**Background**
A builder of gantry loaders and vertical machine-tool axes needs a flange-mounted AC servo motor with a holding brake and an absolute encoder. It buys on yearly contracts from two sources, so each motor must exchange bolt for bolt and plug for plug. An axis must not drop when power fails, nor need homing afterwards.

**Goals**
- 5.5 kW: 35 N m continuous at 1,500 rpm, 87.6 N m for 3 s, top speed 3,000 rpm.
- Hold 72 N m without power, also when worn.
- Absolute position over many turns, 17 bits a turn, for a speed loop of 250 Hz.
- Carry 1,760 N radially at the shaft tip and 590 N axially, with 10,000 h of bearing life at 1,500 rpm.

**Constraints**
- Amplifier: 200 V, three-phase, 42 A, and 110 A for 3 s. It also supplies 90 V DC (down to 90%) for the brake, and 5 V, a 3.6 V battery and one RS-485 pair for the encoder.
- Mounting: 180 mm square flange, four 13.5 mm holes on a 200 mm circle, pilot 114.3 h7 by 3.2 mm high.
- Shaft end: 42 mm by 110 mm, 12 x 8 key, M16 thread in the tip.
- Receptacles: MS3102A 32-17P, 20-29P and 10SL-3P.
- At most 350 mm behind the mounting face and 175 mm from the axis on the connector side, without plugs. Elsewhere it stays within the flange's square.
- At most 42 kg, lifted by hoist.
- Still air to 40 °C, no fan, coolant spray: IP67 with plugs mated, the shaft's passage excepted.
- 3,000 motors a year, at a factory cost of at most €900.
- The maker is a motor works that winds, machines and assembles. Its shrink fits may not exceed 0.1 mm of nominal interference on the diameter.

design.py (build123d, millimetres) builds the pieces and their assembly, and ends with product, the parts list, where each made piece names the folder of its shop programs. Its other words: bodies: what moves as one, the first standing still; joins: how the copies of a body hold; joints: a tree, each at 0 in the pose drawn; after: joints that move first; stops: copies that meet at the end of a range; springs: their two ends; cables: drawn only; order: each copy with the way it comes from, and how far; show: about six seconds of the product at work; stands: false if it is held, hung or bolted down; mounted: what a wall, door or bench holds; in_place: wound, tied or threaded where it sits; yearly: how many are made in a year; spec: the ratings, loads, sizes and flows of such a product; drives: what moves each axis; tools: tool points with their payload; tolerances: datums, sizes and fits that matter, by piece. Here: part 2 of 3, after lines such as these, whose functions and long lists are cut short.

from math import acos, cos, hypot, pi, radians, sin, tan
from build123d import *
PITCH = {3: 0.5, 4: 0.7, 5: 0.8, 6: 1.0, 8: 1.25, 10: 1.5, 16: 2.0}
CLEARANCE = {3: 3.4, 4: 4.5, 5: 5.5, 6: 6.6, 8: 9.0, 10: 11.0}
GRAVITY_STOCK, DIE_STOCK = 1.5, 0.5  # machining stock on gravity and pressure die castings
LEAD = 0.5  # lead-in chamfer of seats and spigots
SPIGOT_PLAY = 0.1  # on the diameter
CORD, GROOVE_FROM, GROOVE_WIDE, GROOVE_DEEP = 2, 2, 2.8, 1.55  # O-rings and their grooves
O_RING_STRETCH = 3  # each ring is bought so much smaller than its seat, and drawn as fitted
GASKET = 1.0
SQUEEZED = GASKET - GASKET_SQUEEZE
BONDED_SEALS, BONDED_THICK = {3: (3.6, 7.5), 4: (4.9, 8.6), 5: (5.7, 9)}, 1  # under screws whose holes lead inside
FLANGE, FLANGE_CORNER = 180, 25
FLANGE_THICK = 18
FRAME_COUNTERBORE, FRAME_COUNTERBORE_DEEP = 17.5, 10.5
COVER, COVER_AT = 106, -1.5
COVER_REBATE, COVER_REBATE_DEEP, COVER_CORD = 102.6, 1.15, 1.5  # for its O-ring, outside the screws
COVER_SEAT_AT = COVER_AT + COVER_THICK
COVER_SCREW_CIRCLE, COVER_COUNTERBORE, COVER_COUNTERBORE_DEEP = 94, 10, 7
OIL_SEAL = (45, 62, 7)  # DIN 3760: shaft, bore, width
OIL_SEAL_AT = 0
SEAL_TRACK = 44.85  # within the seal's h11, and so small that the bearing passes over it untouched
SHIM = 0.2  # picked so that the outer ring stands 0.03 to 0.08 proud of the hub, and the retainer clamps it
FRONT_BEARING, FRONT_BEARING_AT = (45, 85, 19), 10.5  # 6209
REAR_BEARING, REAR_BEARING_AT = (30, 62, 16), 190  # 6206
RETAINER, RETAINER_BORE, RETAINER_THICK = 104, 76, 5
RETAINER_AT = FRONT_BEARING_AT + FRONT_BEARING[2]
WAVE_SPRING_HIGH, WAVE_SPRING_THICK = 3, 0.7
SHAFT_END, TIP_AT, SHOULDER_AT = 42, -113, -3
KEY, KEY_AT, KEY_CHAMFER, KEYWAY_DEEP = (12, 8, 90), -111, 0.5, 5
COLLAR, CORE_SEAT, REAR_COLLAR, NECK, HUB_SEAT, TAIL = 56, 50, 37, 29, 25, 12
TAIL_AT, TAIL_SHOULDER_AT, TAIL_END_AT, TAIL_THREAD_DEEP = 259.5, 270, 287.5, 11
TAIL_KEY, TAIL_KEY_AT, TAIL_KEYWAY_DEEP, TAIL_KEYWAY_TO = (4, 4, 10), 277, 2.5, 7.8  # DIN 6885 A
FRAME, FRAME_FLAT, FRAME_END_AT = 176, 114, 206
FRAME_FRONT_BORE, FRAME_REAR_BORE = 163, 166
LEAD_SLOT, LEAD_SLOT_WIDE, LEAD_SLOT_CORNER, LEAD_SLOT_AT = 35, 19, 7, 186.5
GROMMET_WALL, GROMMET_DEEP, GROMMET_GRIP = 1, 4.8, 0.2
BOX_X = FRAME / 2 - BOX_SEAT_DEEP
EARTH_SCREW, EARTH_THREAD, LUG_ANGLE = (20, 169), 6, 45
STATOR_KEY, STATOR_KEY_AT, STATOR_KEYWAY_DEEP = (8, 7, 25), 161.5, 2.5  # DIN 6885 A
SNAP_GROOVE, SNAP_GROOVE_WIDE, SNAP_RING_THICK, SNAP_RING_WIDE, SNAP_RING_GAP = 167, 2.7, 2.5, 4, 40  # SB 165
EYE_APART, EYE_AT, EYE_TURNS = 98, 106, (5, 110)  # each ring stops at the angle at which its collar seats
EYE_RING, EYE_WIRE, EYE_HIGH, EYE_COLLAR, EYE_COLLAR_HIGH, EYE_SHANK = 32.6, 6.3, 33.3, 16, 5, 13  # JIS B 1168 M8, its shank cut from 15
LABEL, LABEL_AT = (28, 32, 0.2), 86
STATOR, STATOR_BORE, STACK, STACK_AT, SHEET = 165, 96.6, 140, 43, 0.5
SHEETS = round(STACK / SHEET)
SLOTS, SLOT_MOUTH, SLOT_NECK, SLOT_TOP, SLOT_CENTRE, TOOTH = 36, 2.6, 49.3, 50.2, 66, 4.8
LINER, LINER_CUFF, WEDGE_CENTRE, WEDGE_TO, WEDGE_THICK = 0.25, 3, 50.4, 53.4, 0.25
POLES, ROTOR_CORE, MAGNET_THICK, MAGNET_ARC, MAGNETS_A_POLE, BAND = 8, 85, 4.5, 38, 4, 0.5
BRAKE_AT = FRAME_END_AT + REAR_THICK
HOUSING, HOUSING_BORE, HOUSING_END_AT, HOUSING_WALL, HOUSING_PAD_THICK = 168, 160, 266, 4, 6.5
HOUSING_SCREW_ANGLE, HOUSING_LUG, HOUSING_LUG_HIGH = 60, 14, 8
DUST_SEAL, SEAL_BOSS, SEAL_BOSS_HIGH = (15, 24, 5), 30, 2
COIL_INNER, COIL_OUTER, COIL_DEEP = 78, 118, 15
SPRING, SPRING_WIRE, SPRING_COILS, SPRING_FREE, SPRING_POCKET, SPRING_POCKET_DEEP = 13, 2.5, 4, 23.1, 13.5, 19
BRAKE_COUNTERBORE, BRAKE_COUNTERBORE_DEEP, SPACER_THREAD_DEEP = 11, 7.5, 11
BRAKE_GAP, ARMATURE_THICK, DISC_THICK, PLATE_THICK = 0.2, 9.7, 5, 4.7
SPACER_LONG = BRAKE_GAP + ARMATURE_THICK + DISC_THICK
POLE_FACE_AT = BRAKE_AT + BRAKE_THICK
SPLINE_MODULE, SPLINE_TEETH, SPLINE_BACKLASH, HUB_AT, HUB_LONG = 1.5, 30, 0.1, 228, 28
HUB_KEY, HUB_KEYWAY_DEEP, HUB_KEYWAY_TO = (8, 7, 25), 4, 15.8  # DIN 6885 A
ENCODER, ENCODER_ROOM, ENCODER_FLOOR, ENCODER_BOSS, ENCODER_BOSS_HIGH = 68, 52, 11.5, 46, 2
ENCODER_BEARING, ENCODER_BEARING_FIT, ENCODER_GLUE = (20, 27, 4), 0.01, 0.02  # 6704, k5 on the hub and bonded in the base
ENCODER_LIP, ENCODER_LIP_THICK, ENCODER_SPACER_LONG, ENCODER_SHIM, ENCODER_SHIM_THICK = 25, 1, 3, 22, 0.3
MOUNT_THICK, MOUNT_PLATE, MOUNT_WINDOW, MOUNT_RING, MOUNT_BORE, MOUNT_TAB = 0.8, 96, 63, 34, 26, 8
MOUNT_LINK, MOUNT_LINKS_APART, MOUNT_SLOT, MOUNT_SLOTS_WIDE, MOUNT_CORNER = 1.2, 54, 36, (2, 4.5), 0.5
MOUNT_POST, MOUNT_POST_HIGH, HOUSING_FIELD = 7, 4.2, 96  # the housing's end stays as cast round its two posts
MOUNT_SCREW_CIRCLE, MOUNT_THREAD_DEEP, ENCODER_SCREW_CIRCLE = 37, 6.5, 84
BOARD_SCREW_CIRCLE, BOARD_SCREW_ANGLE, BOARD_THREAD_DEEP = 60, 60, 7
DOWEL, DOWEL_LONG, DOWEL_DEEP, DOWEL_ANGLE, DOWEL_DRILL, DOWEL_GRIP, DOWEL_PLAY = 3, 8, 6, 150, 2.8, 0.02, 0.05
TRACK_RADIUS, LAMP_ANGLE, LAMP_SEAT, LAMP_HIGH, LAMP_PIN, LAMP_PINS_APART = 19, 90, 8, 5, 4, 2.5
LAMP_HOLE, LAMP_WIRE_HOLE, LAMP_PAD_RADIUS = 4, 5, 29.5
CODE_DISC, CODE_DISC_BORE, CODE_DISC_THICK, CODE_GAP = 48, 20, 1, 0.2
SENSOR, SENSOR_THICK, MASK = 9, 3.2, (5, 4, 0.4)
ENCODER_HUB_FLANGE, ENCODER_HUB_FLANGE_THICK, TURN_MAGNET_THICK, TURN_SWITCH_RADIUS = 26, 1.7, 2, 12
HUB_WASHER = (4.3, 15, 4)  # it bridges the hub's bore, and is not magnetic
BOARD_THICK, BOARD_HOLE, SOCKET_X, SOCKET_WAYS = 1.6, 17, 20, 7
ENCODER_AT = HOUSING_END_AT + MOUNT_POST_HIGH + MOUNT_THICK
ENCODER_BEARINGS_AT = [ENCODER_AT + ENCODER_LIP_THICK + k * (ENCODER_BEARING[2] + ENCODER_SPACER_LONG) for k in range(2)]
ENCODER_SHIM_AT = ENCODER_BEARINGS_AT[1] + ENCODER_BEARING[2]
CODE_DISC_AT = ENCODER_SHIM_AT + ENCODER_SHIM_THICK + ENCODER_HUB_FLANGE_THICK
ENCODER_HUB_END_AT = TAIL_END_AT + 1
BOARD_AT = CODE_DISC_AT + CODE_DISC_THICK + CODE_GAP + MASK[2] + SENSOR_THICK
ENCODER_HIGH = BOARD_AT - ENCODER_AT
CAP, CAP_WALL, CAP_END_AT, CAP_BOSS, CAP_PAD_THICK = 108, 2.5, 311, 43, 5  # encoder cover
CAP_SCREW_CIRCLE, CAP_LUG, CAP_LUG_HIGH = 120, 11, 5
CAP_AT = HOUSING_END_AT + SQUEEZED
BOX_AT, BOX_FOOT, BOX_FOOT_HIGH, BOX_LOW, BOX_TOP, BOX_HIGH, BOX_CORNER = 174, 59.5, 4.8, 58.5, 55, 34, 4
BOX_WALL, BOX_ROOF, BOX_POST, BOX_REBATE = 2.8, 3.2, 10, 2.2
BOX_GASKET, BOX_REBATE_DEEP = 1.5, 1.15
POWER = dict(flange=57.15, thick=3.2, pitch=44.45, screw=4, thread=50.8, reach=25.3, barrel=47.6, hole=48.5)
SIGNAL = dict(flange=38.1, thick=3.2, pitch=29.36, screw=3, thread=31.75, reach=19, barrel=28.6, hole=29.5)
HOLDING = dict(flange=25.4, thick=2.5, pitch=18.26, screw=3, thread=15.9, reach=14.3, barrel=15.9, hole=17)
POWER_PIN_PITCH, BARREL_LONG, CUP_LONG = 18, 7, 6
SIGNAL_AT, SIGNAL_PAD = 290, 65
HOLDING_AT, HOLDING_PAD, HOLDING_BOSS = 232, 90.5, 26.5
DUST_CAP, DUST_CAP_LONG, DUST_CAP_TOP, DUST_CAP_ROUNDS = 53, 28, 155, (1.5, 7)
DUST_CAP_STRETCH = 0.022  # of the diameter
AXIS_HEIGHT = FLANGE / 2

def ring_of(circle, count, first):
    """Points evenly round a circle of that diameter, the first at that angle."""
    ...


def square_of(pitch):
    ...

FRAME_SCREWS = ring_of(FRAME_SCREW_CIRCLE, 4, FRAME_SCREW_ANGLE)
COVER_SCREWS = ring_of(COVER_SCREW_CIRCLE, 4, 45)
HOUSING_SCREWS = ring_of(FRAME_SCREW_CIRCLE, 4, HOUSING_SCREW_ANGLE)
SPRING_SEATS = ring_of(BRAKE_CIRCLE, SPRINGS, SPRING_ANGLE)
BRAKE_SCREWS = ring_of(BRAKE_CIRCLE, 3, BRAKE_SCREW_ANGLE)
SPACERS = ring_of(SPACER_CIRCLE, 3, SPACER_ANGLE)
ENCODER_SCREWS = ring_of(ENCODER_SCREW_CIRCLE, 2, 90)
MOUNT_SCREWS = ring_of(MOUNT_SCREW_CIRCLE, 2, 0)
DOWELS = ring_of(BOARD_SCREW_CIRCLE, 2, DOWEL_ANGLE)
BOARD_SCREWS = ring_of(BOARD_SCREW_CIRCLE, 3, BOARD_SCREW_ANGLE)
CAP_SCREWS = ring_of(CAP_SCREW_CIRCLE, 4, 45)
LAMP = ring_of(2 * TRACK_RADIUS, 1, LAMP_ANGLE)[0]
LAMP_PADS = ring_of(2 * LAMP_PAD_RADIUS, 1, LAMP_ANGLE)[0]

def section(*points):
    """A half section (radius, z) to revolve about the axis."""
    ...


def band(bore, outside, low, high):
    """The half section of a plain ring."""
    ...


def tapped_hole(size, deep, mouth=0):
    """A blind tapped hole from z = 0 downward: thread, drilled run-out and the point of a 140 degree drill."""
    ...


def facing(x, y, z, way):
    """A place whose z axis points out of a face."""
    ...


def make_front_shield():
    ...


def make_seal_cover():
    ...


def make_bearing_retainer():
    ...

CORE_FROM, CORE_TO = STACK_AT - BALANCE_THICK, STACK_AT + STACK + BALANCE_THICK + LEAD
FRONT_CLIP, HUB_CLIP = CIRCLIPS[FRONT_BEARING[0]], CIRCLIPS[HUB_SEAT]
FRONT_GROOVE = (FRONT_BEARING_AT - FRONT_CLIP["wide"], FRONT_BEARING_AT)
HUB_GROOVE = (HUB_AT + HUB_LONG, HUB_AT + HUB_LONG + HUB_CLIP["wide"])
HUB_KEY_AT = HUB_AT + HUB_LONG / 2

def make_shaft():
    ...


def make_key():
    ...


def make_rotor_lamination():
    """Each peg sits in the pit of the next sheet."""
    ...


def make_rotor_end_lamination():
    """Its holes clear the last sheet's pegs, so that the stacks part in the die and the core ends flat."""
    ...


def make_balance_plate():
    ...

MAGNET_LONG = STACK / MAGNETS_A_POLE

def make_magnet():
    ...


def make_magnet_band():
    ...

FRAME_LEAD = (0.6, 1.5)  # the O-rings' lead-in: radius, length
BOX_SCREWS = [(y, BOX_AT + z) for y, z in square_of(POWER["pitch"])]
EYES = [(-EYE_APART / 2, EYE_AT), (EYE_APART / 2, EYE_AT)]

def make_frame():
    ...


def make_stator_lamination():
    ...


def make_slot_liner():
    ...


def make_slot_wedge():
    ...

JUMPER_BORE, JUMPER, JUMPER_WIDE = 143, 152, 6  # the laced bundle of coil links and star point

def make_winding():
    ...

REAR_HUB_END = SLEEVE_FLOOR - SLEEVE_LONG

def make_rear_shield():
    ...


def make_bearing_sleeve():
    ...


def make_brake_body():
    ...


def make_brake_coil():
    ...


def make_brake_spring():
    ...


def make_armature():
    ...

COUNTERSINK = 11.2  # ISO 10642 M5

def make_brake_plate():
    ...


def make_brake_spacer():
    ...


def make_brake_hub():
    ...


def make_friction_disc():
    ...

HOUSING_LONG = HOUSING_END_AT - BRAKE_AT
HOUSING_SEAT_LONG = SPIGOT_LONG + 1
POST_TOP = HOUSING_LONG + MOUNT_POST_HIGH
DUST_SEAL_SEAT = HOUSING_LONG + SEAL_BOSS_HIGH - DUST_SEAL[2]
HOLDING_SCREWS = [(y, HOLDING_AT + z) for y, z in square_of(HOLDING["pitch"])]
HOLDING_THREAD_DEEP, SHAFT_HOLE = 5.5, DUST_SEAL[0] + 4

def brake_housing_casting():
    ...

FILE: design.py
def make_brake_housing():
    bore, field, seal, top = HOUSING_BORE / 2, HOUSING_FIELD / 2, DUST_SEAL[1] / 2, HOUSING_LONG + SEAL_BOSS_HIGH
    with BuildPart() as housing:
        add(brake_housing_casting())
        revolve(section(
            (FLANGE, 0), (bore + FRAME_LEAD[0], 0), (bore, FRAME_LEAD[1]), (bore, HOUSING_SEAT_LONG), (0, HOUSING_SEAT_LONG),
            (0, DUST_SEAL_SEAT), (seal, DUST_SEAL_SEAT), (seal, top - LEAD), (seal + LEAD, top), (seal + LEAD, POST_TOP), (field, POST_TOP),
            (field, HOUSING_LONG), (FLANGE, HOUSING_LONG)), mode=Mode.INTERSECT)
        with Locations((HOLDING_PAD, 0, 0)):
            Box(10, 2 * HOLDING_BOSS, HOUSING_LONG, align=(Align.MIN, Align.CENTER, Align.MIN), mode=Mode.SUBTRACT)
        with Locations(*[facing(HOLDING_PAD, y, z - BRAKE_AT, (1, 0, 0)) for y, z in HOLDING_SCREWS]):
            add(tapped_hole(3, HOLDING_THREAD_DEEP), mode=Mode.SUBTRACT)
        for points, size in ((CAP_SCREWS, 4), (ENCODER_SCREWS, 3)):
            with Locations(*points):
                Hole(size / 2)
    return housing.part


# Encoder

def encoder_bore():
    """(radius, z) from the base's rim: the disc's room, the seat of both bearings, and the lip that they stop on."""
    room, seat, lip = ENCODER_ROOM / 2, (ENCODER_BEARING[1] + ENCODER_GLUE) / 2, ENCODER_LIP / 2
    return [(room + 0.3, ENCODER_HIGH), (room, ENCODER_HIGH - 0.3), (room, ENCODER_FLOOR), (seat + LEAD, ENCODER_FLOOR),
            (seat, ENCODER_FLOOR - LEAD), (seat, ENCODER_LIP_THICK), (lip, ENCODER_LIP_THICK), (lip, 0)]


def encoder_underside():
    """(radius, z) from the boss, which holds the mount's wings clear of the base, out to the rim."""
    boss, outside = ENCODER_BOSS / 2, ENCODER / 2
    return [(boss - LEAD, 0), (boss, LEAD), (boss, ENCODER_BOSS_HIGH), (outside - LEAD, ENCODER_BOSS_HIGH), (outside, ENCODER_BOSS_HIGH + LEAD)]


DOWEL_DRILLED = DOWEL_DEEP + 1.5


def make_encoder_base():
    outside, reamed, drilled = ENCODER / 2, (DOWEL - DOWEL_GRIP) / 2, DOWEL_DRILL / 2
    with BuildPart() as dowel_hole:
        revolve(section((0, 0), (reamed, 0), (reamed, -DOWEL_DEEP), (drilled, -DOWEL_DEEP), (drilled, -DOWEL_DRILLED),
                        (0, -DOWEL_DRILLED - drilled * tan(radians(20)))))
    with BuildPart() as base:
        revolve(section(*encoder_bore(), *encoder_underside(), (outside, ENCODER_HIGH - 0.3), (outside - 0.3, ENCODER_HIGH)))
        with Locations((0, 0, ENCODER_HIGH)):
            with Locations(*BOARD_SCREWS):
                add(tapped_hole(3, BOARD_THREAD_DEEP), mode=Mode.SUBTRACT)
            with Locations(*DOWELS):
                add(dowel_hole.part, mode=Mode.SUBTRACT)
            with Locations(LAMP_PADS):
                Hole(LAMP_WIRE_HOLE / 2)
        with Locations((*LAMP, ENCODER_FLOOR)):
            CounterBoreHole(LAMP_HOLE / 2, LAMP_SEAT / 2, ENCODER_FLOOR - LAMP_HIGH)
        with Locations(*[facing(x, y, 0, (0, 0, -1)) for x, y in MOUNT_SCREWS]):
            add(tapped_hole(3, MOUNT_THREAD_DEEP), mode=Mode.SUBTRACT)
    return base.part


def make_encoder_mount():
    """A flat spring, stiff about the axis and soft along and across it: links along y tie the base to a frame, links along x tie that to the housing."""
    inner, outer = MOUNT_SLOTS_WIDE
    with BuildPart() as mount:
        with BuildSketch() as plan:
            Circle(MOUNT_PLATE / 2)
            Rectangle(MOUNT_PLATE, ENCODER_SCREW_CIRCLE + MOUNT_LINK, mode=Mode.INTERSECT)
            with BuildSketch(mode=Mode.SUBTRACT):
                Circle(MOUNT_WINDOW / 2)
                Rectangle(MOUNT_LINKS_APART - MOUNT_LINK, MOUNT_WINDOW, mode=Mode.INTERSECT)
            with GridLocations(MOUNT_LINKS_APART + MOUNT_LINK + inner, 0, 2, 1):
                SlotOverall(MOUNT_SLOT, inner, rotation=90, mode=Mode.SUBTRACT)
            with GridLocations(0, ENCODER_SCREW_CIRCLE - MOUNT_LINK - outer, 1, 2):
                SlotOverall(MOUNT_SLOT, outer, mode=Mode.SUBTRACT)
            Circle(MOUNT_RING / 2)
            Rectangle(MOUNT_LINKS_APART, MOUNT_TAB)
            with Locations(*ENCODER_SCREWS):
                Rectangle(MOUNT_TAB, MOUNT_TAB)
            fillet(plan.vertices().filter_by(lambda v: abs(min(abs(v.X), abs(v.Y)) - MOUNT_TAB / 2) < 0.01), MOUNT_CORNER)
            Circle(MOUNT_BORE / 2, mode=Mode.SUBTRACT)
            with Locations(*MOUNT_SCREWS, *ENCODER_SCREWS):
                Circle(CLEARANCE[3] / 2, mode=Mode.SUBTRACT)
        extrude(amount=MOUNT_THICK)
    return mount.part


HUB_HIGH, HUB_SHELF, HUB_SHOULDER = (z - TAIL_SHOULDER_AT for z in (ENCODER_HUB_END_AT, CODE_DISC_AT, ENCODER_SHIM_AT + ENCODER_SHIM_THICK))
HUB_JOURNAL, HUB_SPIGOT = ENCODER_BEARING[0] + ENCODER_BEARING_FIT, CODE_DISC_BORE - 0.1  # the disc has room to be centred


def make_encoder_hub():
    bore, journal, spigot, flange = TAIL / 2, HUB_JOURNAL / 2, HUB_SPIGOT / 2, ENCODER_HUB_FLANGE / 2
    with BuildPart() as hub:
        revolve(section((bore + 0.3, 0), (journal - LEAD, 0), (journal, LEAD), (journal, HUB_SHOULDER), (flange, HUB_SHOULDER), (flange, HUB_SHELF),
                        (spigot, HUB_SHELF), (spigot, HUB_HIGH - 0.3), (spigot - 0.3, HUB_HIGH), (bore, HUB_HIGH), (bore, 0.3)))
        Box(TAIL_KEYWAY_TO, TAIL_KEY[0], HUB_HIGH, align=(Align.MIN, Align.CENTER, Align.MIN), mode=Mode.SUBTRACT)
    return hub.part


ENCODER_SPACER = ENCODER_BEARING[1] - SPIGOT_PLAY


def make_encoder_spacer():
    return flat_ring(ENCODER_LIP, ENCODER_SPACER, ENCODER_SPACER_LONG)


def flat_ring(bore, outside, thick):
    with BuildPart() as ring:
        revolve(band(bore, outside, 0, thick))
    return ring.part


BOARD_SCREW_HOLE = 3.2


def make_encoder_board():
    with BuildPart() as board:
        with BuildSketch():
            Circle(ENCODER / 2)
            Circle(BOARD_HOLE / 2, mode=Mode.SUBTRACT)
            with Locations(*BOARD_SCREWS):
                Circle(BOARD_SCREW_HOLE / 2, mode=Mode.SUBTRACT)
            with Locations(*DOWELS):
                Circle((DOWEL + DOWEL_PLAY) / 2, mode=Mode.SUBTRACT)
        extrude(amount=BOARD_THICK)
    return board.part


def make_sensor():
    """Photodiode array under its slit mask, which faces the code disc."""
    with BuildPart() as sensor:
        Box(SENSOR, SENSOR, SENSOR_THICK, align=(Align.CENTER, Align.CENTER, Align.MAX))
        with Locations((0, 0, -SENSOR_THICK)):
            Box(*MASK, align=(Align.CENTER, Align.CENTER, Align.MAX))
    return sensor.part


SOCKET_ROW = 2 * (SOCKET_WAYS - 1)


def make_board_socket():
    """JST PH, side entry toward +x, with the slot that keys its plug."""
    with BuildPart() as socket:
        Box(6, SOCKET_ROW + 3.9, 4.8, align=(Align.MIN, Align.CENTER, Align.MIN))
        with Locations((1.2, 0, 0.6)):
            Box(5, SOCKET_ROW + 2.9, 3.6, align=(Align.MIN, Align.CENTER, Align.MIN), mode=Mode.SUBTRACT)
            Box(5, SOCKET_ROW - 4, 5, align=(Align.MIN, Align.CENTER, Align.MIN), mode=Mode.SUBTRACT)
    return socket.part


def make_board_plug():
    with BuildPart() as plug:
        with Locations((1.2, 0, 0.6)):
            Box(7, SOCKET_ROW + 2.94, 3.6, align=(Align.MIN, Align.CENTER, Align.MIN))
            Box(7, SOCKET_ROW - 4.2, 4.2, align=(Align.MIN, Align.CENTER, Align.MIN))
    return plug.part


CAP_LONG = CAP_END_AT - CAP_AT
SIGNAL_SCREWS = [(y, SIGNAL_AT + z) for y, z in square_of(SIGNAL["pitch"])]
CAP_DRAFT = 1.5


def cap_outline(inset, pad, z):
    """The encoder cover across its axis: a round shell with a boss for the receptacle, whose face is at x = pad."""
    with BuildSketch(Plane.XY.offset(z)) as shell:
        Circle(CAP / 2 - inset)
        Rectangle(pad, CAP_BOSS - 2 * inset, align=(Align.MIN, Align.CENTER))
        fillet(shell.vertices().filter_by_position(Axis.X, 1, CAP), 2)
    return shell.sketch


def encoder_cover_room():
    deep, pad = CAP_LONG - CAP_WALL, SIGNAL_PAD - CAP_PAD_THICK
    lean = deep * tan(radians(CAP_DRAFT))
    with BuildPart() as room:
        loft([cap_outline(CAP_WALL, pad, -DIE_STOCK).face(), cap_outline(CAP_WALL + lean, pad - lean, deep).face()], ruled=True)
        fillet(room.faces().sort_by(Axis.Z)[-1].edges(), 1)
    return room.part


def signal_core():
    """The side core that forms the encoder receptacle's hole."""
    start, hole = SIGNAL_PAD - CAP_PAD_THICK - 2, SIGNAL["hole"] / 2 - DIE_STOCK
    with BuildPart() as core:
        with Locations(facing(start, 0, SIGNAL_AT - CAP_AT, (1, 0, 0))):
            Cone(hole - 0.5, hole + 0.1, CAP_PAD_THICK + 4, align=None)
    return core.part


def encoder_cover_casting():
    s, lean = DIE_STOCK, CAP_LONG * tan(radians(1))
    with BuildPart() as casting:
        loft([cap_outline(0, SIGNAL_PAD + 0.3 + lean, -s).face(), cap_outline(lean, SIGNAL_PAD + 0.3, CAP_LONG).face()], ruled=True)
        fillet(casting.faces().sort_by(Axis.Z)[-1].edges(), 1.5)
        with BuildSketch(Plane.XY.offset(-s)):
            with PolarLocations(CAP_SCREW_CIRCLE / 2 - 4, 4, 45):
                SlotCenterToCenter(8, CAP_LUG)
        extrude(amount=CAP_LUG_HIGH + s, taper=2)
        add(encoder_cover_room(), mode=Mode.SUBTRACT)
        add(signal_core(), mode=Mode.SUBTRACT)
        with Locations(*[(x, y, -s) for x, y in CAP_SCREWS]):
            Cone(CLEARANCE[4] / 2, CLEARANCE[4] / 2 + 0.3, CAP_LUG_HIGH + s, align=None, mode=Mode.SUBTRACT)
    return casting.part


def make_encoder_cover():
    with BuildPart() as cover:
        add(encoder_cover_casting())
        split(bisect_by=Plane.XY)
        split(bisect_by=Plane.YZ.offset(SIGNAL_PAD), keep=Keep.BOTTOM)
        with BuildSketch(Plane.YZ.offset(SIGNAL_PAD)):
            with Locations((0, SIGNAL_AT - CAP_AT)):
                Circle(SIGNAL["hole"] / 2)
            with Locations(*[(y, z - CAP_AT) for y, z in SIGNAL_SCREWS]):
                Circle(3 / 2)
        extrude(amount=-CAP_PAD_THICK - 3, mode=Mode.SUBTRACT)
    return cover.part


def make_cover_gasket():
    with BuildPart() as gasket:
        with BuildSketch():
            add(cap_outline(0, SIGNAL_PAD, 0))
            with PolarLocations(CAP_SCREW_CIRCLE / 2 - 4, 4, 45):
                SlotCenterToCenter(8, CAP_LUG)
            add(cap_outline(CAP_WALL + 1.5, SIGNAL_PAD - CAP_PAD_THICK - 1, 0), mode=Mode.SUBTRACT)
            with Locations(*CAP_SCREWS):
                Circle(CLEARANCE[4] / 2, mode=Mode.SUBTRACT)
        extrude(amount=GASKET)
    return gasket.part


# Connector box and receptacles

BOX_FOOT_CORNER = BOX_CORNER + 0.5


def box_room_outline(inset, z):
    """The room in the box, between the four screw posts."""
    with BuildSketch(Plane.XY.offset(z)) as room:
        Rectangle(BOX_LOW - 2 * (BOX_WALL + inset), BOX_LOW - 2 * (BOX_WALL + inset))
        with Locations(*square_of(POWER["pitch"] + 10)):
            RectangleRounded(BOX_POST + 10 + 1.5 * inset, BOX_POST + 10 + 1.5 * inset, BOX_POST / 2 - 1.5, mode=Mode.SUBTRACT)
        edge = BOX_LOW / 2 - BOX_WALL - inset
        fillet([v for v in room.vertices() if abs(max(abs(v.X), abs(v.Y)) - edge) < 0.01], 1)
    return room.sketch


def connector_box_room():
    with BuildPart() as room:
        loft([box_room_outline(0, -DIE_STOCK).face(), box_room_outline(1.3, BOX_HIGH - BOX_ROOF).face()], ruled=True)
    return room.part


def connector_box_casting():
    s = DIE_STOCK
    with BuildPart() as casting:
        with BuildSketch(Plane.XY.offset(-s)):
            RectangleRounded(BOX_LOW, BOX_LOW, BOX_CORNER)
        with BuildSketch(Plane.XY.offset(BOX_HIGH + s)):
            RectangleRounded(BOX_TOP, BOX_TOP, BOX_CORNER)
        loft(ruled=True)
        with BuildSketch(Plane.XY.offset(-s)):
            RectangleRounded(BOX_FOOT, BOX_FOOT, BOX_FOOT_CORNER)
        extrude(amount=BOX_FOOT_HIGH + s, taper=2)
        add(connector_box_room(), mode=Mode.SUBTRACT)
        with Locations((0, 0, BOX_HIGH - BOX_ROOF)):
            Cone(POWER["hole"] / 2 - s, POWER["hole"] / 2 - s + 0.3, BOX_ROOF + s, align=None, mode=Mode.SUBTRACT)
        with Locations(*[(x, y, -s) for x, y in square_of(POWER["pitch"])]):
            Cone(CLEARANCE[4] / 2 + 0.9, CLEARANCE[4] / 2, BOX_HIGH + 2 * s, align=None, mode=Mode.SUBTRACT)
    return casting.part


def box_rim(across, corner, past=0):
    """The band round one end of the box that its rebate takes, and so much past its edge."""
    with BuildSketch() as rim:
        RectangleRounded(across + 2 * past, across + 2 * past, corner + past)
        RectangleRounded(across - 2 * BOX_REBATE, across - 2 * BOX_REBATE, corner - BOX_REBATE, mode=Mode.SUBTRACT)
    return rim.sketch


def make_connector_box():
    with BuildPart() as box:
        add(connector_box_casting())
        split(bisect_by=Plane.XY)
        split(bisect_by=Plane.XY.offset(BOX_HIGH), keep=Keep.BOTTOM)
        for across, corner, z in ((BOX_FOOT, BOX_FOOT_CORNER, 0), (BOX_TOP, BOX_CORNER, BOX_HIGH - BOX_REBATE_DEEP)):
            with BuildSketch(Plane.XY.offset(z)):
                add(box_rim(across, corner, 1))
            extrude(amount=BOX_REBATE_DEEP, mode=Mode.SUBTRACT)
        with Locations((0, 0, BOX_HIGH)):
            Hole(POWER["hole"] / 2, BOX_ROOF)
    return box.part


def make_box_gasket():
    with BuildPart() as gasket:
        extrude(box_rim(BOX_FOOT, BOX_FOOT_CORNER), amount=BOX_GASKET)
    return gasket.part


def make_power_receptacle_gasket():
    with BuildPart() as gasket:
        extrude(box_rim(BOX_TOP, BOX_CORNER), amount=BOX_GASKET)
    return gasket.part


def receptacle_flange(shell):
    with BuildSketch() as flange:
        RectangleRounded(shell["flange"], shell["flange"], 3)
        with Locations(*square_of(shell["pitch"])):
            Circle(CLEARANCE[shell["screw"]] / 2, mode=Mode.SUBTRACT)
    return flange.sketch


def receptacle_gasket(shell):
    with BuildPart() as gasket:
        with BuildSketch():
            add(receptacle_flange(shell))
            Circle(shell["hole"] / 2, mode=Mode.SUBTRACT)
        extrude(amount=GASKET)
    return gasket.part


def receptacle(shell, pins, pin):
    """A box-mounting receptacle: flange on z = 0, threaded shell with its key above, solder cups below."""
    top, mouth = shell["thick"] + shell["reach"], shell["thread"] / 2 - 2.2
    with BuildPart() as body:
        extrude(receptacle_flange(shell), amount=shell["thick"])
        revolve(section((0, -BARREL_LONG), (shell["barrel"] / 2, -BARREL_LONG), (shell["barrel"] / 2, shell["thick"]),
                        (shell["thread"] / 2, shell["thick"] + 0.1), (shell["thread"] / 2, top - 0.8), (shell["thread"] / 2 - 0.8, top),
                        (mouth, top), (mouth, shell["thick"] + 2), (0, shell["thick"] + 2)))
        with Locations((0, mouth, shell["thick"])):
            Box(2, 2.4, shell["reach"] - 1, align=(Align.CENTER, Align.CENTER, Align.MIN))
        with BuildSketch(Plane.XY.offset(-BARREL_LONG - CUP_LONG)):
            with Locations(*pins):
                Circle(pin / 2)
        extrude(amount=BARREL_LONG + CUP_LONG + top - 4)
    return body.part


def dust_cap(shell, outside, long, crown, rounds=None):
    """A push-on cap, rounded at its mouth and its top: z = 0 is the shell's rim, on which it seats."""
    bore, (mouth, top) = shell["thread"] / 2 * (1 - DUST_CAP_STRETCH), rounds or (0.6, crown)
    with BuildPart() as cap:
        revolve(section((bore, crown - long), (outside / 2, crown - long, mouth), (outside / 2, crown, top), (0, crown), (0, 0), (bore, 0)))
    return cap.part


# Standard parts

def socket_screw(size, long):
    """ISO 4762."""
    head, key = {3: (5.5, 2.5), 4: (7, 3), 5: (8.5, 4), 6: (10, 5), 8: (13, 6), 10: (16, 8)}[size]
    tip = min(0.6, 0.12 * size)
    with BuildPart() as screw:
        revolve(section((0, -long), (size / 2 - tip, -long), (size / 2, tip - long), (size / 2, 0), (head / 2, 0),
                        (head / 2, 0.9 * size), (head / 2 - 0.09 * size, size), (0, size)))
        with BuildSketch(Plane.XY.offset(size)):
            RegularPolygon(key / 2, 6, major_radius=False)
        extrude(amount=-0.55 * size, mode=Mode.SUBTRACT)
    return screw.part


def countersunk_screw(long):
    """ISO 10642, M5."""
    with BuildPart() as screw:
        revolve(section((0, -long), (2, -long), (2.5, 0.5 - long), (2.5, 2.5 - COUNTERSINK / 2), (COUNTERSINK / 2, 0), (0, 0)))
        with BuildSketch():
            RegularPolygon(1.5, 6, major_radius=False)
        extrude(amount=-2.2, mode=Mode.SUBTRACT)
    return screw.part


def pan_screw(size, long):
    """ISO 7045."""
    head, high = {3: (5.6, 2.4), 4: (8, 3.1)}[size]
    with BuildPart() as screw:
        revolve(section((0, -long), (0.38 * size, -long), (size / 2, 0.12 * size - long), (size / 2, 0), (head / 2, 0),
                        (head / 2, high, 0.55 * high), (0, high)))
        with BuildSketch(Plane.XY.offset(high)):
            with PolarLocations(0, 2, 0, 180):
                Rectangle(0.55 * head, 0.2 * size)
        extrude(amount=-0.55 * high, mode=Mode.SUBTRACT)
    return screw.part


def make_dowel():
    """ISO 2338."""
    with BuildPart() as dowel:
        Cylinder(DOWEL / 2, DOWEL_LONG, align=(Align.CENTER, Align.CENTER, Align.MIN))
        chamfer(dowel.edges().filter_by(GeomType.CIRCLE), DOWEL / 10)
    return dowel.part


def bearing_rings(bore, outside, wide, edge=0.6, seal=1):
    """A sealed deep-groove bearing: the inner ring, and the outer ring with its seals and the row of balls."""
    pitch, ball = (bore + outside) / 4, (outside - bore) * 0.15
    low, high, inside = pitch - 0.62 * ball, pitch + 0.62 * ball, edge + seal
    with BuildPart() as inner:
        revolve(section((bore / 2 + edge, 0), (low, 0), (low, wide), (bore / 2 + edge, wide), (bore / 2, wide - edge), (bore / 2, edge)))
        with Locations((0, 0, wide / 2)):
            Torus(pitch, ball + 0.1, mode=Mode.SUBTRACT)
    with BuildPart() as outer:
        revolve(section((low + 0.1, edge), (high, edge), (high, 0), (outside / 2 - edge, 0), (outside / 2, edge), (outside / 2, wide - edge),
                        (outside / 2 - edge, wide), (high, wide), (high, wide - edge), (low + 0.1, wide - edge), (low + 0.1, wide - inside),
                        (high, wide - inside), (high, inside), (low + 0.1, inside)))
        with Locations((0, 0, wide / 2)):
            Torus(pitch, ball)
    return inner.part, outer.part


def lip_seal(shaft, bore, wide):
    """DIN 3760, with its open side toward the oil."""
    r, rim = shaft / 2, bore / 2 + 0.1
    wall = (rim - r) / 3.6
    with BuildPart() as seal:
        revolve(section((rim, 0), (rim, wide - 0.5), (rim - 0.3, wide), (r + 0.6, wide), (r + 0.6, wide / 2), (r - 0.1, wide / 4), (r + 0.5, 0.6),
                        (r + 1.3 * wall, 0.6), (r + 1.3 * wall, wide - 2), (rim - wall, wide - 2), (rim - wall, 0)))
    return seal.part


def o_ring(floor, cord):
    with BuildPart() as ring:
        Torus((floor + cord) / 2, cord / 2)
    return ring.part


def make_wave_spring():
    """Four waves, drawn 0.2 into the floor on which it presses."""
    thick, steps, rise = WAVE_SPRING_THICK, 32, WAVE_SPRING_HIGH + 0.2 - WAVE_SPRING_THICK
    lows = [rise * (1 - cos(8 * pi * k / steps)) / 2 for k in range(steps + 1)]
    cuts = [band(REAR_BEARING[1] - 9, REAR_BEARING[1] - 1, z, z + thick).face().rotate(Axis.Z, k * 360 / steps) for k, z in enumerate(lows)]
    with BuildPart() as spring:
        loft(cuts[:steps // 2 + 1], ruled=True)
        loft(cuts[steps // 2:], ruled=True)
    return spring.part


def parallel_key(wide, high, long):
    """DIN 6885 A."""
    with BuildPart() as key:
        with BuildSketch():
            SlotOverall(long, wide - 0.02)
        extrude(amount=high)
    return key.part


def circlip(groove, thick, back, lug, hole, **_):
    """DIN 471, as it sits in its groove."""
    r = groove / 2
    with BuildPart() as clip:
        with BuildSketch():
            with Locations((0.2 * back, 0)):
                Circle(r + 0.8 * back)
            Rectangle(r + lug, 2.5 * lug, align=(Align.MAX, Align.CENTER))
            Circle(r + lug, mode=Mode.INTERSECT)
            Circle(r, mode=Mode.SUBTRACT)
            Rectangle(groove, hole, align=(Align.MAX, Align.CENTER), mode=Mode.SUBTRACT)
            with Locations((-r - lug / 2.2, 0)):
                with GridLocations(0, 1.45 * lug, 1, 2):
                    Circle(hole / 2, mode=Mode.SUBTRACT)
        extrude(amount=thick)
    return clip.part


def make_snap_ring():
    """Its gap lies at the window for the phase leads."""
    with BuildPart() as ring:
        with BuildSketch():
            Circle(SNAP_GROOVE / 2)
            Circle(SNAP_GROOVE / 2 - SNAP_RING_WIDE, mode=Mode.SUBTRACT)
            Rectangle(SNAP_GROOVE, SNAP_RING_GAP, align=(Align.MIN, Align.CENTER), mode=Mode.SUBTRACT)
        extrude(amount=SNAP_RING_THICK)
    return ring.part


def make_eyebolt():
    with BuildPart() as eye:
        revolve(section((0, -EYE_SHANK), (3.4, -EYE_SHANK), (4, 0.6 - EYE_SHANK), (4, 0), (EYE_COLLAR / 2, 0),
                        (EYE_COLLAR / 2, EYE_COLLAR_HIGH - 0.5), (EYE_COLLAR / 4 + 1, EYE_COLLAR_HIGH + 0.8), (0, EYE_COLLAR_HIGH + 0.8)))
        with Locations((0, 0, EYE_HIGH - EYE_RING / 2)):
            Torus((EYE_RING - EYE_WIRE) / 2, EYE_WIRE / 2, rotation=(90, 0, 0))
    return eye.part


LUG_RING, LUG_HOLE, LUG_THICK, LUG_LONG, LUG_BARREL, LUG_BARREL_LONG = 12, 6.4, 1.2, 17.8, 7.2, 8.5  # JIS C 2805 R8-6
LOCK_WASHER, LOCK_WASHER_THICK = 11, 0.7


def make_earth_lug():
    """A ring terminal that lies flat, with its barrel toward +x."""
    with BuildPart() as lug:
        with BuildSketch():
            Circle(LUG_RING / 2)
            Rectangle(LUG_LONG - LUG_BARREL_LONG + 1, LUG_BARREL - 1, align=(Align.MIN, Align.CENTER))
            Circle(LUG_HOLE / 2, mode=Mode.SUBTRACT)
        extrude(amount=LUG_THICK)
        with BuildSketch(Plane.YZ.offset(LUG_LONG)):
            with Locations((0, LUG_BARREL / 2 + 0.1)):
                Circle(LUG_BARREL / 2)
        extrude(amount=-LUG_BARREL_LONG)
    return lug.part


def make_grommet():
    """Lines the frame's window for the phase leads; its flange lies on z = 0."""
    with BuildPart() as grommet:
        for grow, amount, mode in ((GROMMET_GRIP, -GROMMET_DEEP, Mode.ADD), (GROMMET_WALL, GROMMET_WALL, Mode.ADD), (-GROMMET_WALL, GROMMET_DEEP, Mode.SUBTRACT)):
            with BuildSketch():
                RectangleRounded(LEAD_SLOT_WIDE + 2 * grow, LEAD_SLOT + 2 * grow, LEAD_SLOT_CORNER + grow)
            extrude(amount=amount, both=grow < 0, mode=mode)
    return grommet.part


def make_lock_washer():
    """DIN 6797 A, M6, pressed flat."""
    with BuildPart() as washer:
        with BuildSketch():
            Circle(LOCK_WASHER / 2)
            Circle(LUG_HOLE / 2, mode=Mode.SUBTRACT)
            with PolarLocations(LOCK_WASHER / 2, 8):
                Rectangle(2.2, 1.6, mode=Mode.SUBTRACT)
        extrude(amount=LOCK_WASHER_THICK)
    return washer.part


def make_lamp():
    """An LED in a can, under a lens that makes its beam parallel and wider than the mask."""
    can = LAMP_SEAT / 2 - 0.05
    with BuildPart() as lamp:
        with BuildSketch(Plane.XZ):
            with BuildLine():
                Polyline((0, 7.5), (0, 0), (can, 0), (can, 6), (3.5, 6))
                TangentArc((0, 7.5), (3.5, 6), tangent=(1, 0))
            make_face()
        revolve()
        with GridLocations(0, LAMP_PINS_APART, 1, 2):
            Box(0.5, 0.5, LAMP_PIN, align=(Align.CENTER, Align.CENTER, Align.MAX))
    return lamp.part


def make_label():
    with BuildPart() as label:
        with BuildSketch():
            RectangleRounded(LABEL[1], LABEL[0], 1.5)
        extrude(amount=LABEL[2])
    return label.part



MOTOR = Location((0, 0, AXIS_HEIGHT), (-90, 0, 0))
FORWARD, BACK, OUTWARD = [0, -1, 0], [0, 1, 0], [1, 0, 0]
POWER_X, SIGNAL_X, HOLDING_X = BOX_X + BOX_HIGH, SIGNAL_PAD + SQUEEZED, HOLDING_PAD + SQUEEZED
ARMATURE_AT = POLE_FACE_AT + BRAKE_GAP
PLATE_AT = POLE_FACE_AT + SPACER_LONG
GROOVE_MIDDLE = GROOVE_FROM + GROOVE_WIDE / 2
O_RINGS = {"Seal cover": (COVER_REBATE, COVER_CORD),  # the diameter that each sits on, and its cord
           **{name: (seat - 2 * GROOVE_DEEP, CORD) for name, seat in (("Front", FRAME_FRONT_BORE), ("Rear", FRAME_REAR_BORE), ("Housing", HOUSING_BORE))}}


def along(z, point=(0, 0), turn=0):
    """On the motor's axis or beside it, facing the rear."""
    return MOTOR * Location((*point, z), (0, 0, turn))


def from_front(z, point):
    return along(z, point) * Rot(180, 0, 0)


def on_side(x, y, z, turn=0, swing=0):
    """On the connector side, or swung from there round the axis; facing outward, with x along the motor's axis."""
    return along(0, turn=swing) * Plane((x, y, z), x_dir=(0, 0, 1), z_dir=(1, 0, 0)).location * Rot(0, 0, turn)


def spot(x, y, z):
    return [round(v, 2) for v in along(z, (x, y)).position]


def top_of(shell, x):
    return x + shell["thick"] + shell["reach"]


SLOT_ANGLES = [k * 360 / SLOTS for k in range(SLOTS)]
POLE_ANGLES = [k * 360 / POLES for k in range(POLES)]
POWER_PINS = square_of(POWER_PIN_PITCH)
SIGNAL_PINS = ring_of(20, 11, 0) + ring_of(9, 6, 0)
HOLDING_PINS = ring_of(5.2, 3, 0)

if __name__ == "__main__":
    front_inner, front_outer = bearing_rings(*FRONT_BEARING)

    rear_inner, rear_outer = bearing_rings(*REAR_BEARING)
    encoder_inner, encoder_outer = bearing_rings(*ENCODER_BEARING, 0.3, 0.4)
    stator_sheet, rotor_sheet, liner, wedge = make_stator_lamination(), make_rotor_lamination(), make_slot_liner(), make_slot_wedge()
    magnet, balance_plate, eyebolt = make_magnet(), make_balance_plate(), make_eyebolt()
    spring, spacer, dowel = make_brake_spring(), make_brake_spacer(), make_dowel()
    seals = {size: flat_ring(*ring, BONDED_THICK) for size, ring in BONDED_SEALS.items()}
    m10x30, m8x25, m6x25, m6x16, m5x30 = (socket_screw(*size) for size in ((10, 30), (8, 25), (6, 25), (6, 16), (5, 30)))
    m4x12, m3x6, sunk5x30 = socket_screw(4, 12), socket_screw(3, 6), countersunk_screw(30)
    pan4x45, pan3x10, pan3x8, pan3x6 = pan_screw(4, 45), pan_screw(3, 10), pan_screw(3, 8), pan_screw(3, 6)
    assembly = Compound(children=[
        along(0) * make_front_shield(),  # Front shield-1
        along(COVER_AT) * make_seal_cover(),  # Seal cover-1
        along(COVER_SEAT_AT - COVER_REBATE_DEEP / 2) * o_ring(*O_RINGS["Seal cover"]),  # Seal cover O-ring-1
        along(OIL_SEAL_AT) * lip_seal(SEAL_TRACK, *OIL_SEAL[1:]),  # Oil seal-1
        along(FRONT_BEARING_AT - SHIM) * flat_ring(RETAINER_BORE + 1, FRONT_BEARING[1] - 0.2, SHIM),  # Bearing shim-1
        along(FRONT_BEARING_AT) * front_outer,  # Front bearing outer ring-1
        along(FRONT_BEARING_AT) * front_inner,  # Front bearing inner ring-1
        along(FRONT_GROOVE[0] + 0.05) * circlip(**FRONT_CLIP),  # Bearing circlip-1
        along(RETAINER_AT) * make_bearing_retainer(),  # Bearing retainer-1
        *[from_front(COVER_AT + COVER_COUNTERBORE_DEEP, p) * seals[5] for p in COVER_SCREWS],  # Retainer screw seal
        *[from_front(COVER_AT + COVER_COUNTERBORE_DEEP - BONDED_THICK, p) * m5x30 for p in COVER_SCREWS],  # Retainer screw
        *[from_front(FRAME_COUNTERBORE_DEEP, p) * m10x30 for p in FRAME_SCREWS],  # Frame screw
        along(FLANGE_THICK + GROOVE_MIDDLE) * o_ring(*O_RINGS["Front"]),  # Front O-ring-1
        along(FLANGE_THICK) * make_frame(),  # Frame-1
        *[along(STACK_AT + k * SHEET) * stator_sheet for k in range(SHEETS)],  # Stator lamination
        *[along(STACK_AT - LINER_CUFF, turn=a) * liner for a in SLOT_ANGLES],  # Slot liner
        *[along(STACK_AT - LINER_CUFF, turn=a) * wedge for a in SLOT_ANGLES],  # Slot wedge
        along(STACK_AT + STACK / 2) * make_winding(),  # Stator winding-1
        on_side(STATOR / 2 - STATOR_KEYWAY_DEEP, 0, STATOR_KEY_AT) * parallel_key(*STATOR_KEY),  # Stator key-1
        along(STACK_AT + STACK + 0.1) * make_snap_ring(),  # Stator snap ring-1
        along(0) * make_shaft(),  # Shaft-1
        on_side(SHAFT_END / 2 - KEYWAY_DEEP, 0, KEY_AT) * make_key(),  # Key-1
        *[along(z) * balance_plate for z in (CORE_FROM, STACK_AT + STACK)],  # Balance plate
        *[along(STACK_AT + k * SHEET) * rotor_sheet for k in range(SHEETS - 1)],  # Rotor lamination
        along(STACK_AT + STACK - SHEET) * make_rotor_end_lamination(),  # Rotor end lamination-1
        *[along(STACK_AT + k * MAGNET_LONG, turn=a - MAGNET_ARC / 2) * magnet for k in range(MAGNETS_A_POLE) for a in POLE_ANGLES],  # Magnet
        along(STACK_AT) * make_magnet_band(),  # Magnet band-1
        along(REAR_BEARING_AT) * rear_outer,  # Rear bearing outer ring-1
        along(REAR_BEARING_AT) * rear_inner,  # Rear bearing inner ring-1
        along(REAR_BEARING_AT + REAR_BEARING[2]) * make_wave_spring(),  # Wave spring-1
        along(FRAME_END_AT + REAR_HUB_END) * make_bearing_sleeve(),  # Bearing sleeve-1
        along(FRAME_END_AT) * make_rear_shield(),  # Rear shield-1
        along(FRAME_END_AT - GROOVE_MIDDLE) * o_ring(*O_RINGS["Rear"]),  # Rear O-ring-1
        *[along(BRAKE_AT, p) * m8x25 for p in FRAME_SCREWS],  # Rear shield screw
        along(BRAKE_AT) * make_brake_body(),  # Brake body-1
        along(POLE_FACE_AT - COIL_DEEP) * make_brake_coil(),  # Brake coil-1
        *[along(POLE_FACE_AT - BRAKE_COUNTERBORE_DEEP, p) * m6x25 for p in BRAKE_SCREWS],  # Brake screw
        *[along(POLE_FACE_AT - SPRING_POCKET_DEEP, p) * spring for p in SPRING_SEATS],  # Brake spring
        *[along(POLE_FACE_AT, p) * spacer for p in SPACERS],  # Brake spacer
        along(ARMATURE_AT) * make_armature(),  # Armature-1
        along(ARMATURE_AT + ARMATURE_THICK) * make_friction_disc(),  # Friction disc-1
        along(PLATE_AT) * make_brake_plate(),  # Brake plate-1
        *[along(PLATE_AT + PLATE_THICK, p) * sunk5x30 for p in SPACERS],  # Brake plate screw
        along(HUB_AT) * make_brake_hub(),  # Brake hub-1
        on_side(HUB_SEAT / 2 - HUB_KEYWAY_DEEP, 0, HUB_KEY_AT) * parallel_key(*HUB_KEY),  # Hub key-1
        along(HUB_GROOVE[0] + 0.05) * circlip(**HUB_CLIP),  # Hub circlip-1
        along(BRAKE_AT + GROOVE_MIDDLE) * o_ring(*O_RINGS["Housing"]),  # Housing O-ring-1
        along(BRAKE_AT) * make_brake_housing(),  # Brake housing-1
        *[along(BRAKE_AT + HOUSING_LUG_HIGH, p) * m6x16 for p in HOUSING_SCREWS],  # Housing screw
        along(BRAKE_AT + DUST_SEAL_SEAT) * lip_seal(*DUST_SEAL),  # Dust seal-1
        along(ENCODER_AT - MOUNT_THICK) * make_encoder_mount(),  # Encoder mount-1
        *[along(ENCODER_AT, p) * m3x6 for p in ENCODER_SCREWS],  # Encoder screw
        *[from_front(ENCODER_AT - MOUNT_THICK, p) * pan3x6 for p in MOUNT_SCREWS],  # Mount screw
        along(ENCODER_AT) * make_encoder_base(),  # Encoder base-1
        *[along(BOARD_AT - DOWEL_DEEP, p) * dowel for p in DOWELS],  # Board dowel
        along(ENCODER_AT + LAMP_HIGH, LAMP, LAMP_ANGLE) * make_lamp(),  # Encoder lamp-1
        *[along(z) * encoder_outer for z in ENCODER_BEARINGS_AT],  # Encoder bearing outer ring
        *[along(z) * encoder_inner for z in ENCODER_BEARINGS_AT],  # Encoder bearing inner ring
        along(ENCODER_BEARINGS_AT[1] - ENCODER_SPACER_LONG) * make_encoder_spacer(),  # Encoder spacer-1
        along(ENCODER_SHIM_AT) * flat_ring(ENCODER_BEARING[0] + 0.1, ENCODER_SHIM, ENCODER_SHIM_THICK),  # Encoder shim-1
        along(TAIL_SHOULDER_AT) * make_encoder_hub(),  # Encoder hub-1
        on_side(TAIL / 2 - TAIL_KEYWAY_DEEP, 0, TAIL_KEY_AT) * parallel_key(*TAIL_KEY),  # Encoder key-1
        along(CODE_DISC_AT) * flat_ring(CODE_DISC_BORE, CODE_DISC, CODE_DISC_THICK),  # Code disc-1
        along(CODE_DISC_AT + CODE_DISC_THICK) * flat_ring(CODE_DISC_BORE, ENCODER_HUB_FLANGE, TURN_MAGNET_THICK),  # Turn magnet-1
        along(ENCODER_HUB_END_AT) * flat_ring(*HUB_WASHER),  # Encoder hub washer-1
        along(ENCODER_HUB_END_AT + HUB_WASHER[2]) * m4x12,  # Encoder hub screw-1
        along(BOARD_AT) * make_encoder_board(),  # Encoder board-1
        along(BOARD_AT, LAMP, LAMP_ANGLE) * make_sensor(),  # Encoder sensor-1
        along(BOARD_AT + BOARD_THICK, (SOCKET_X, 0)) * make_board_socket(),  # Board socket-1
        along(BOARD_AT + BOARD_THICK, (SOCKET_X, 0)) * make_board_plug(),  # Board plug-1
        *[along(BOARD_AT + BOARD_THICK, p) * pan3x8 for p in BOARD_SCREWS],  # Board screw
        along(HOUSING_END_AT) * make_cover_gasket(),  # Cover gasket-1
        along(CAP_AT) * make_encoder_cover(),  # Encoder cover-1
        *[along(CAP_AT + CAP_LUG_HIGH, p) * seals[4] for p in CAP_SCREWS],  # Cover screw seal
        *[along(CAP_AT + CAP_LUG_HIGH + BONDED_THICK, p) * m4x12 for p in CAP_SCREWS],  # Cover screw
        on_side(SIGNAL_PAD, 0, SIGNAL_AT) * receptacle_gasket(SIGNAL),  # Encoder receptacle gasket-1
        on_side(SIGNAL_X, 0, SIGNAL_AT) * receptacle(SIGNAL, SIGNAL_PINS, 1.6),  # Encoder receptacle-1
        *[on_side(SIGNAL_X + SIGNAL["thick"], *p) * seals[3] for p in SIGNAL_SCREWS],  # Receptacle screw seal
        *[on_side(SIGNAL_X + SIGNAL["thick"] + BONDED_THICK, *p) * pan3x10 for p in SIGNAL_SCREWS],  # Encoder receptacle screw
        on_side(top_of(SIGNAL, SIGNAL_X), 0, SIGNAL_AT) * dust_cap(SIGNAL, 34, 16, 2),  # Encoder dust cap-1
        on_side(HOLDING_PAD, 0, HOLDING_AT) * receptacle_gasket(HOLDING),  # Brake receptacle gasket-1
        on_side(HOLDING_X, 0, HOLDING_AT) * receptacle(HOLDING, HOLDING_PINS, 1.6),  # Brake receptacle-1
        *[on_side(HOLDING_X + HOLDING["thick"], *p) * pan3x8 for p in HOLDING_SCREWS],  # Brake receptacle screw
        on_side(top_of(HOLDING, HOLDING_X), 0, HOLDING_AT) * dust_cap(HOLDING, 18, 13, 1.5),  # Brake dust cap-1
        on_side(BOX_X, 0, LEAD_SLOT_AT) * make_grommet(),  # Lead grommet-1
        on_side(BOX_X, *EARTH_SCREW, 180 - LUG_ANGLE) * make_earth_lug(),  # Earth lug-1
        on_side(BOX_X + LUG_THICK, *EARTH_SCREW) * make_lock_washer(),  # Earth lock washer-1
        on_side(BOX_X + LUG_THICK + LOCK_WASHER_THICK, *EARTH_SCREW) * socket_screw(EARTH_THREAD, 8),  # Earth screw-1
        on_side(BOX_X, 0, BOX_AT) * make_box_gasket(),  # Box gasket-1
        on_side(BOX_X, 0, BOX_AT) * make_connector_box(),  # Connector box-1
        on_side(POWER_X - BOX_REBATE_DEEP, 0, BOX_AT) * make_power_receptacle_gasket(),  # Power receptacle gasket-1
        on_side(POWER_X, 0, BOX_AT) * receptacle(POWER, POWER_PINS, 5.7),  # Power receptacle-1
        *[on_side(POWER_X + POWER["thick"], *p) * seals[4] for p in BOX_SCREWS],  # Box screw seal
        *[on_side(POWER_X + POWER["thick"] + BONDED_THICK, *p) * pan4x45 for p in BOX_SCREWS],  # Box screw
        on_side(top_of(POWER, POWER_X), 0, BOX_AT) * dust_cap(POWER, DUST_CAP, DUST_CAP_LONG, DUST_CAP_TOP - top_of(POWER, POWER_X), DUST_CAP_ROUNDS),  # Power dust cap-1
        *[on_side(FRAME / 2, *p, turn) * eyebolt for p, turn in zip(EYES, EYE_TURNS)],  # Eyebolt
        on_side(FRAME / 2, 0, LABEL_AT) * make_label(),  # Label-1
    ])


def copies(piece, count):
    return [f"{piece}-{k + 1}" for k in range(count)]


def made(material, finish, **more):
    return dict(material=material, finish=finish, **more)


def bought(name, material, finish, grams, **more):
    return dict(bought=name, material=material, finish=finish, grams=grams, **more)


def put(names, way, travel):
    return {"put": [names] if isinstance(names, str) else names, "from": way, "travel": travel}


def fit(diameter, z, size, **more):
    """The tolerance of a round face on a piece's axis, on its size as drawn."""
    return dict(at=[0, diameter / 2, z], size=size, **more)


def outward(angle):
    return [round(cos(radians(angle)), 4), 0, round(-sin(radians(angle)), 4)]


def lead(d, finish, *stations):
    """A wire through (x, y, z) stations in the motor's own axes, each with its direction."""
    return {"d": d, "finish": finish, "through": [["housing", spot(*at), [x, z, -y]] for at, (x, y, z) in stations]}


def round_lamp(radius, across, z):
    c, s = cos(radians(LAMP_ANGLE)), sin(radians(LAMP_ANGLE))
    return (radius * c - across * s, radius * s + across * c, z)


def round_coil_ends(radius, angle, z, lean=0):
    """A station on a lead that runs round the coil ends toward the window, and leans outward by that angle."""
    side, a, heading = (1 if angle > 0 else -1), radians(abs(angle)), radians(abs(angle) + lean)
    return (radius * cos(a), side * radius * sin(a), z), (round(sin(heading), 3), round(-side * cos(heading), 3), 0)


def phase_lead(colour, start, lane, rise, cup):
    """From the winding's link at the angle start, round the coil ends in its lane, and up through the window to a solder cup."""
    side, link = (1 if start > 0 else -1), LEAD_LANES[-1]
    run = [round_coil_ends(LEAD_RADIUS, a, lane) for a in range(start - 30 * side, 0, -30 * side)]
    up = [((x, side * y, z), (u, side * v, w)) for (x, y, z), (u, v, w) in rise]
    return lead(4.5, colour, round_coil_ends(JUMPER / 2, start, link, 30), round_coil_ends(LEAD_RADIUS, start - 10 * side, link), *run, *up,
                ((POWER_CUPS, side * POWER_PIN_PITCH / 2, BOX_AT + cup * POWER_PIN_PITCH / 2), OUT))


BLACK, RUBBER, SCREW = "black paint", "black rubber", "blackened steel"
MADE = {
    "Front shield": made("aluminium A356", "aluminium", inside=BLACK),  # black wherever it stays as cast, bare where machined
    "Seal cover": made("aluminium A380", "aluminium"),
    "Bearing retainer": made("mild steel S235", "zinc steel"),
    "Frame": made("aluminium 6063-T6", BLACK),
    "Stator lamination": made("electrical steel M400-50A", "steel"),
    "Slot liner": made("PET", "white plastic", flexible=True),  # 0.25 film that springs open in the slot; a class F laminate with fleece
    "Slot wedge": made("PET", "white plastic", flexible=True),  # the same springy film
    "Shaft": made("steel C45", "steel"),
    "Key": made("steel C45", "steel"),
    "Balance plate": made("aluminium 6061-T6", "aluminium"),
    "Rotor lamination": made("electrical steel M400-50A", "steel"),
    "Rotor end lamination": made("electrical steel M400-50A", "steel"),
    "Bearing sleeve": made("steel C45", "steel"),
    "Rear shield": made("aluminium A356", BLACK),
    "Brake body": made("mild steel S235", "zinc steel"),
    "Brake spring": made("spring steel", "steel"),
    "Brake spacer": made("free-cutting steel 11SMnPb30", "zinc steel"),
    "Armature": made("mild steel S235", "steel"),
    "Brake plate": made("mild steel S235", "steel"),
    "Brake hub": made("steel C45", "steel"),
    "Brake housing": made("aluminium A380", BLACK),
    "Encoder mount": made("stainless spring steel 301", "steel", flexible=True),
    "Encoder base": made("aluminium 6061-T6", "aluminium"),
    "Encoder spacer": made("aluminium 6061-T6", "aluminium"),
    "Encoder hub": made("stainless steel 303", "steel"),
    "Encoder board": made("FR4", "green plastic"),
    "Encoder cover": made("aluminium A380", BLACK),
    "Cover gasket": made("rubber NBR", RUBBER),
    "Connector box": made("aluminium A380", BLACK),
    "Box gasket": made("rubber NBR", RUBBER),
    "Power receptacle gasket": made("rubber NBR", RUBBER),
}
FRONT_6209, REAR_6206 = "deep-groove ball bearing 6209-2RS, 45 x 85 x 19", "deep-groove ball bearing 6206-2RS, 30 x 62 x 16"
ENCODER_6704 = "deep-groove ball bearing 6704-ZZ, 20 x 27 x 4"
BOUGHT = {
    "Oil seal": bought("rotary shaft seal DIN 3760 A 45 x 62 x 7, NBR", "rubber NBR", RUBBER, 18),
    "Dust seal": bought("rotary shaft seal DIN 3760 A 15 x 24 x 5, NBR", "rubber NBR", RUBBER, 3),
    "Bearing shim": bought("shim ring 77 x 85, 0.1 to 0.5 in steps of 0.05", "steel", "steel", 2),
    "Front bearing outer ring": bought(FRONT_6209, "steel", "steel", 285),
    "Front bearing inner ring": bought(FRONT_6209, "steel", "steel", 130),
    "Rear bearing outer ring": bought(REAR_6206, "steel", "steel", 140),
    "Rear bearing inner ring": bought(REAR_6206, "steel", "steel", 60),
    "Encoder bearing outer ring": bought(ENCODER_6704, "steel", "steel", 3.7),
    "Encoder bearing inner ring": bought(ENCODER_6704, "steel", "steel", 2),
    "Wave spring": bought("wave washer 53 x 61 x 0.7 for a 62 mm bearing, 200 N", "spring steel", SCREW, 4, flexible=True),
    "Stator winding": bought("enamelled copper wire 2 x 1.1, class F, wound as a 3-phase star, 36 coils of 12 turns, 200 V 42 A", "copper", "copper", 3400),
    "Magnet": bought("sintered NdFeB arc magnet N35SH, 4.5 x 35, 38 degrees", "steel", "nickel", 35),
    "Magnet band": bought("resin-impregnated glass banding tape", "glass fibre", "#d8c890 plastic", 38),
    "Brake coil": bought("potted brake coil, 90 V DC 24 W, class F", "copper", "copper", 510),
    "Friction disc": bought("splined friction disc 122 x 5, module 1.5, 30 teeth, static friction 0.35 at least", "phenolic laminate", "#5a4632 plastic", 82),
    "Stator key": bought("parallel key DIN 6885 A 8 x 7 x 25, for the stator", "steel", "steel", 10),
    "Hub key": bought("parallel key DIN 6885 A 8 x 7 x 25", "steel", "steel", 10),
    "Stator snap ring": bought("circlip for bores SB 165 x 2.5, gap cut to 40", "spring steel", SCREW, 37, flexible=True),
    "Bearing circlip": bought("circlip DIN 471 45 x 1.75", "spring steel", SCREW, 7.5, flexible=True),
    "Hub circlip": bought("circlip DIN 471 25 x 1.2", "spring steel", SCREW, 2, flexible=True),
    "Encoder key": bought("parallel key DIN 6885 A 4 x 4 x 10", "steel", "steel", 1),
    "Encoder shim": bought("shim ring 20 x 22, 0.1 to 0.5 in steps of 0.05", "steel", "steel", 0.2),
    "Encoder hub washer": bought("shaft-end washer 4.3 x 15 x 4, A2, 200 HV", "stainless steel 304", "steel", 5.1),
    "Board dowel": {"bought": f"ISO2338 {DOWEL}x{DOWEL_LONG}", "finish": "steel"},
    "Encoder lamp": bought("infrared LED with collimating lens, 7 mm parallel beam, 50 mA, to 125 C", "glass", "clear", 1),
    "Code disc": bought("glass code disc 48 x 20 x 1, 1024 lines and an absolute track", "glass", "clear", 4),
    "Encoder sensor": bought("17-bit optical encoder sensor with slit mask, 128 steps a line, 5 V 15 mA, to 125 C", "plastic", "black plastic", 1),
    "Turn magnet": bought("bonded NdFeB ring magnet 26 x 20 x 2, two poles across, to 150 C", "plastic", "black plastic", 2.5),
    "Board socket": bought("JST S7B-PH-K socket, 7 ways, 2 A, to 105 C", "PA6", "white plastic", 1),
    "Board plug": bought("JST PHR-7 keyed plug, 2 A, to 105 C", "PA6", "white plastic", 1),
    "Power receptacle": bought("receptacle MS3102A32-17P, 4 pins, 80 A, 500 V, conductive olive plating", "aluminium", "#2b2d28 paint", 165),
    "Encoder receptacle": bought("receptacle MS3102A20-29P, 17 pins, 13 A", "aluminium", "#2b2d28 paint", 45),
    "Brake receptacle": bought("receptacle MS3102A10SL-3P, 3 pins, 13 A, 500 V", "aluminium", "#2b2d28 paint", 14),
    "Encoder receptacle gasket": bought("flange gasket for MS shell 20, NBR", "rubber NBR", RUBBER, 1),
    "Brake receptacle gasket": bought("flange gasket for MS shell 10SL, NBR", "rubber NBR", RUBBER, 1),
    "Power dust cap": bought("push-on dust cap for MS shell 32", "TPE", "black plastic", 16),
    "Encoder dust cap": bought("push-on dust cap for MS shell 20", "TPE", "black plastic", 4),
    "Brake dust cap": bought("push-on dust cap for MS shell 10SL", "TPE", "black plastic", 1),
    "Lead grommet": bought("oblong edge grommet for a 35 x 19 window, silicone", "silicone", RUBBER, 1),
    "Earth lug": bought("ring terminal R8-6, for 8 mm2", "copper", "tin", 4),
    "Earth lock washer": bought("toothed lock washer DIN 6797 A 6.4", "spring steel", "zinc steel", 0.3),
    "Eyebolt": bought("eyebolt JIS B 1168 M8, shank cut to 13", "steel", "zinc steel", 30,
                      threads=[{"male": True, "d": 8, "pitch": PITCH[8], "from": [0, 0, 0], "to": [0, 0, -EYE_SHANK]}]),
    "Label": bought("self-adhesive polyester label 32 x 28", "PET", "white plastic", 0.3),
    **{f"{name} O-ring": {"bought": f"ORING {round(floor - O_RING_STRETCH)}x{cord}", "material": "rubber NBR"} for name, (floor, cord) in O_RINGS.items()},
    **{name: {"bought": size, "finish": SCREW} for name, size in (
        ("Frame screw", "ISO4762 M10x30"), ("Retainer screw", "ISO4762 M5x30"), ("Rear shield screw", "ISO4762 M8x25"),
        ("Brake screw", "ISO4762 M6x25"), ("Brake plate screw", "ISO10642 M5x30"), ("Housing screw", "ISO4762 M6x16"),
        ("Encoder screw", "ISO4762 M3x6"), ("Encoder hub screw", "ISO4762 M4x12"), ("Cover screw", "ISO4762 M4x12"))},
    **{name: {"bought": size, "finish": "zinc steel"} for name, size in (
        ("Board screw", "ISO7045 M3x8"), ("Mount screw", "ISO7045 M3x6"), ("Encoder receptacle screw", "ISO7045 M3x10"),
        ("Brake receptacle screw", "ISO7045 M3x8"), ("Earth screw", "ISO4762 M6x8"), ("Box screw", "ISO7045 M4x45"))},
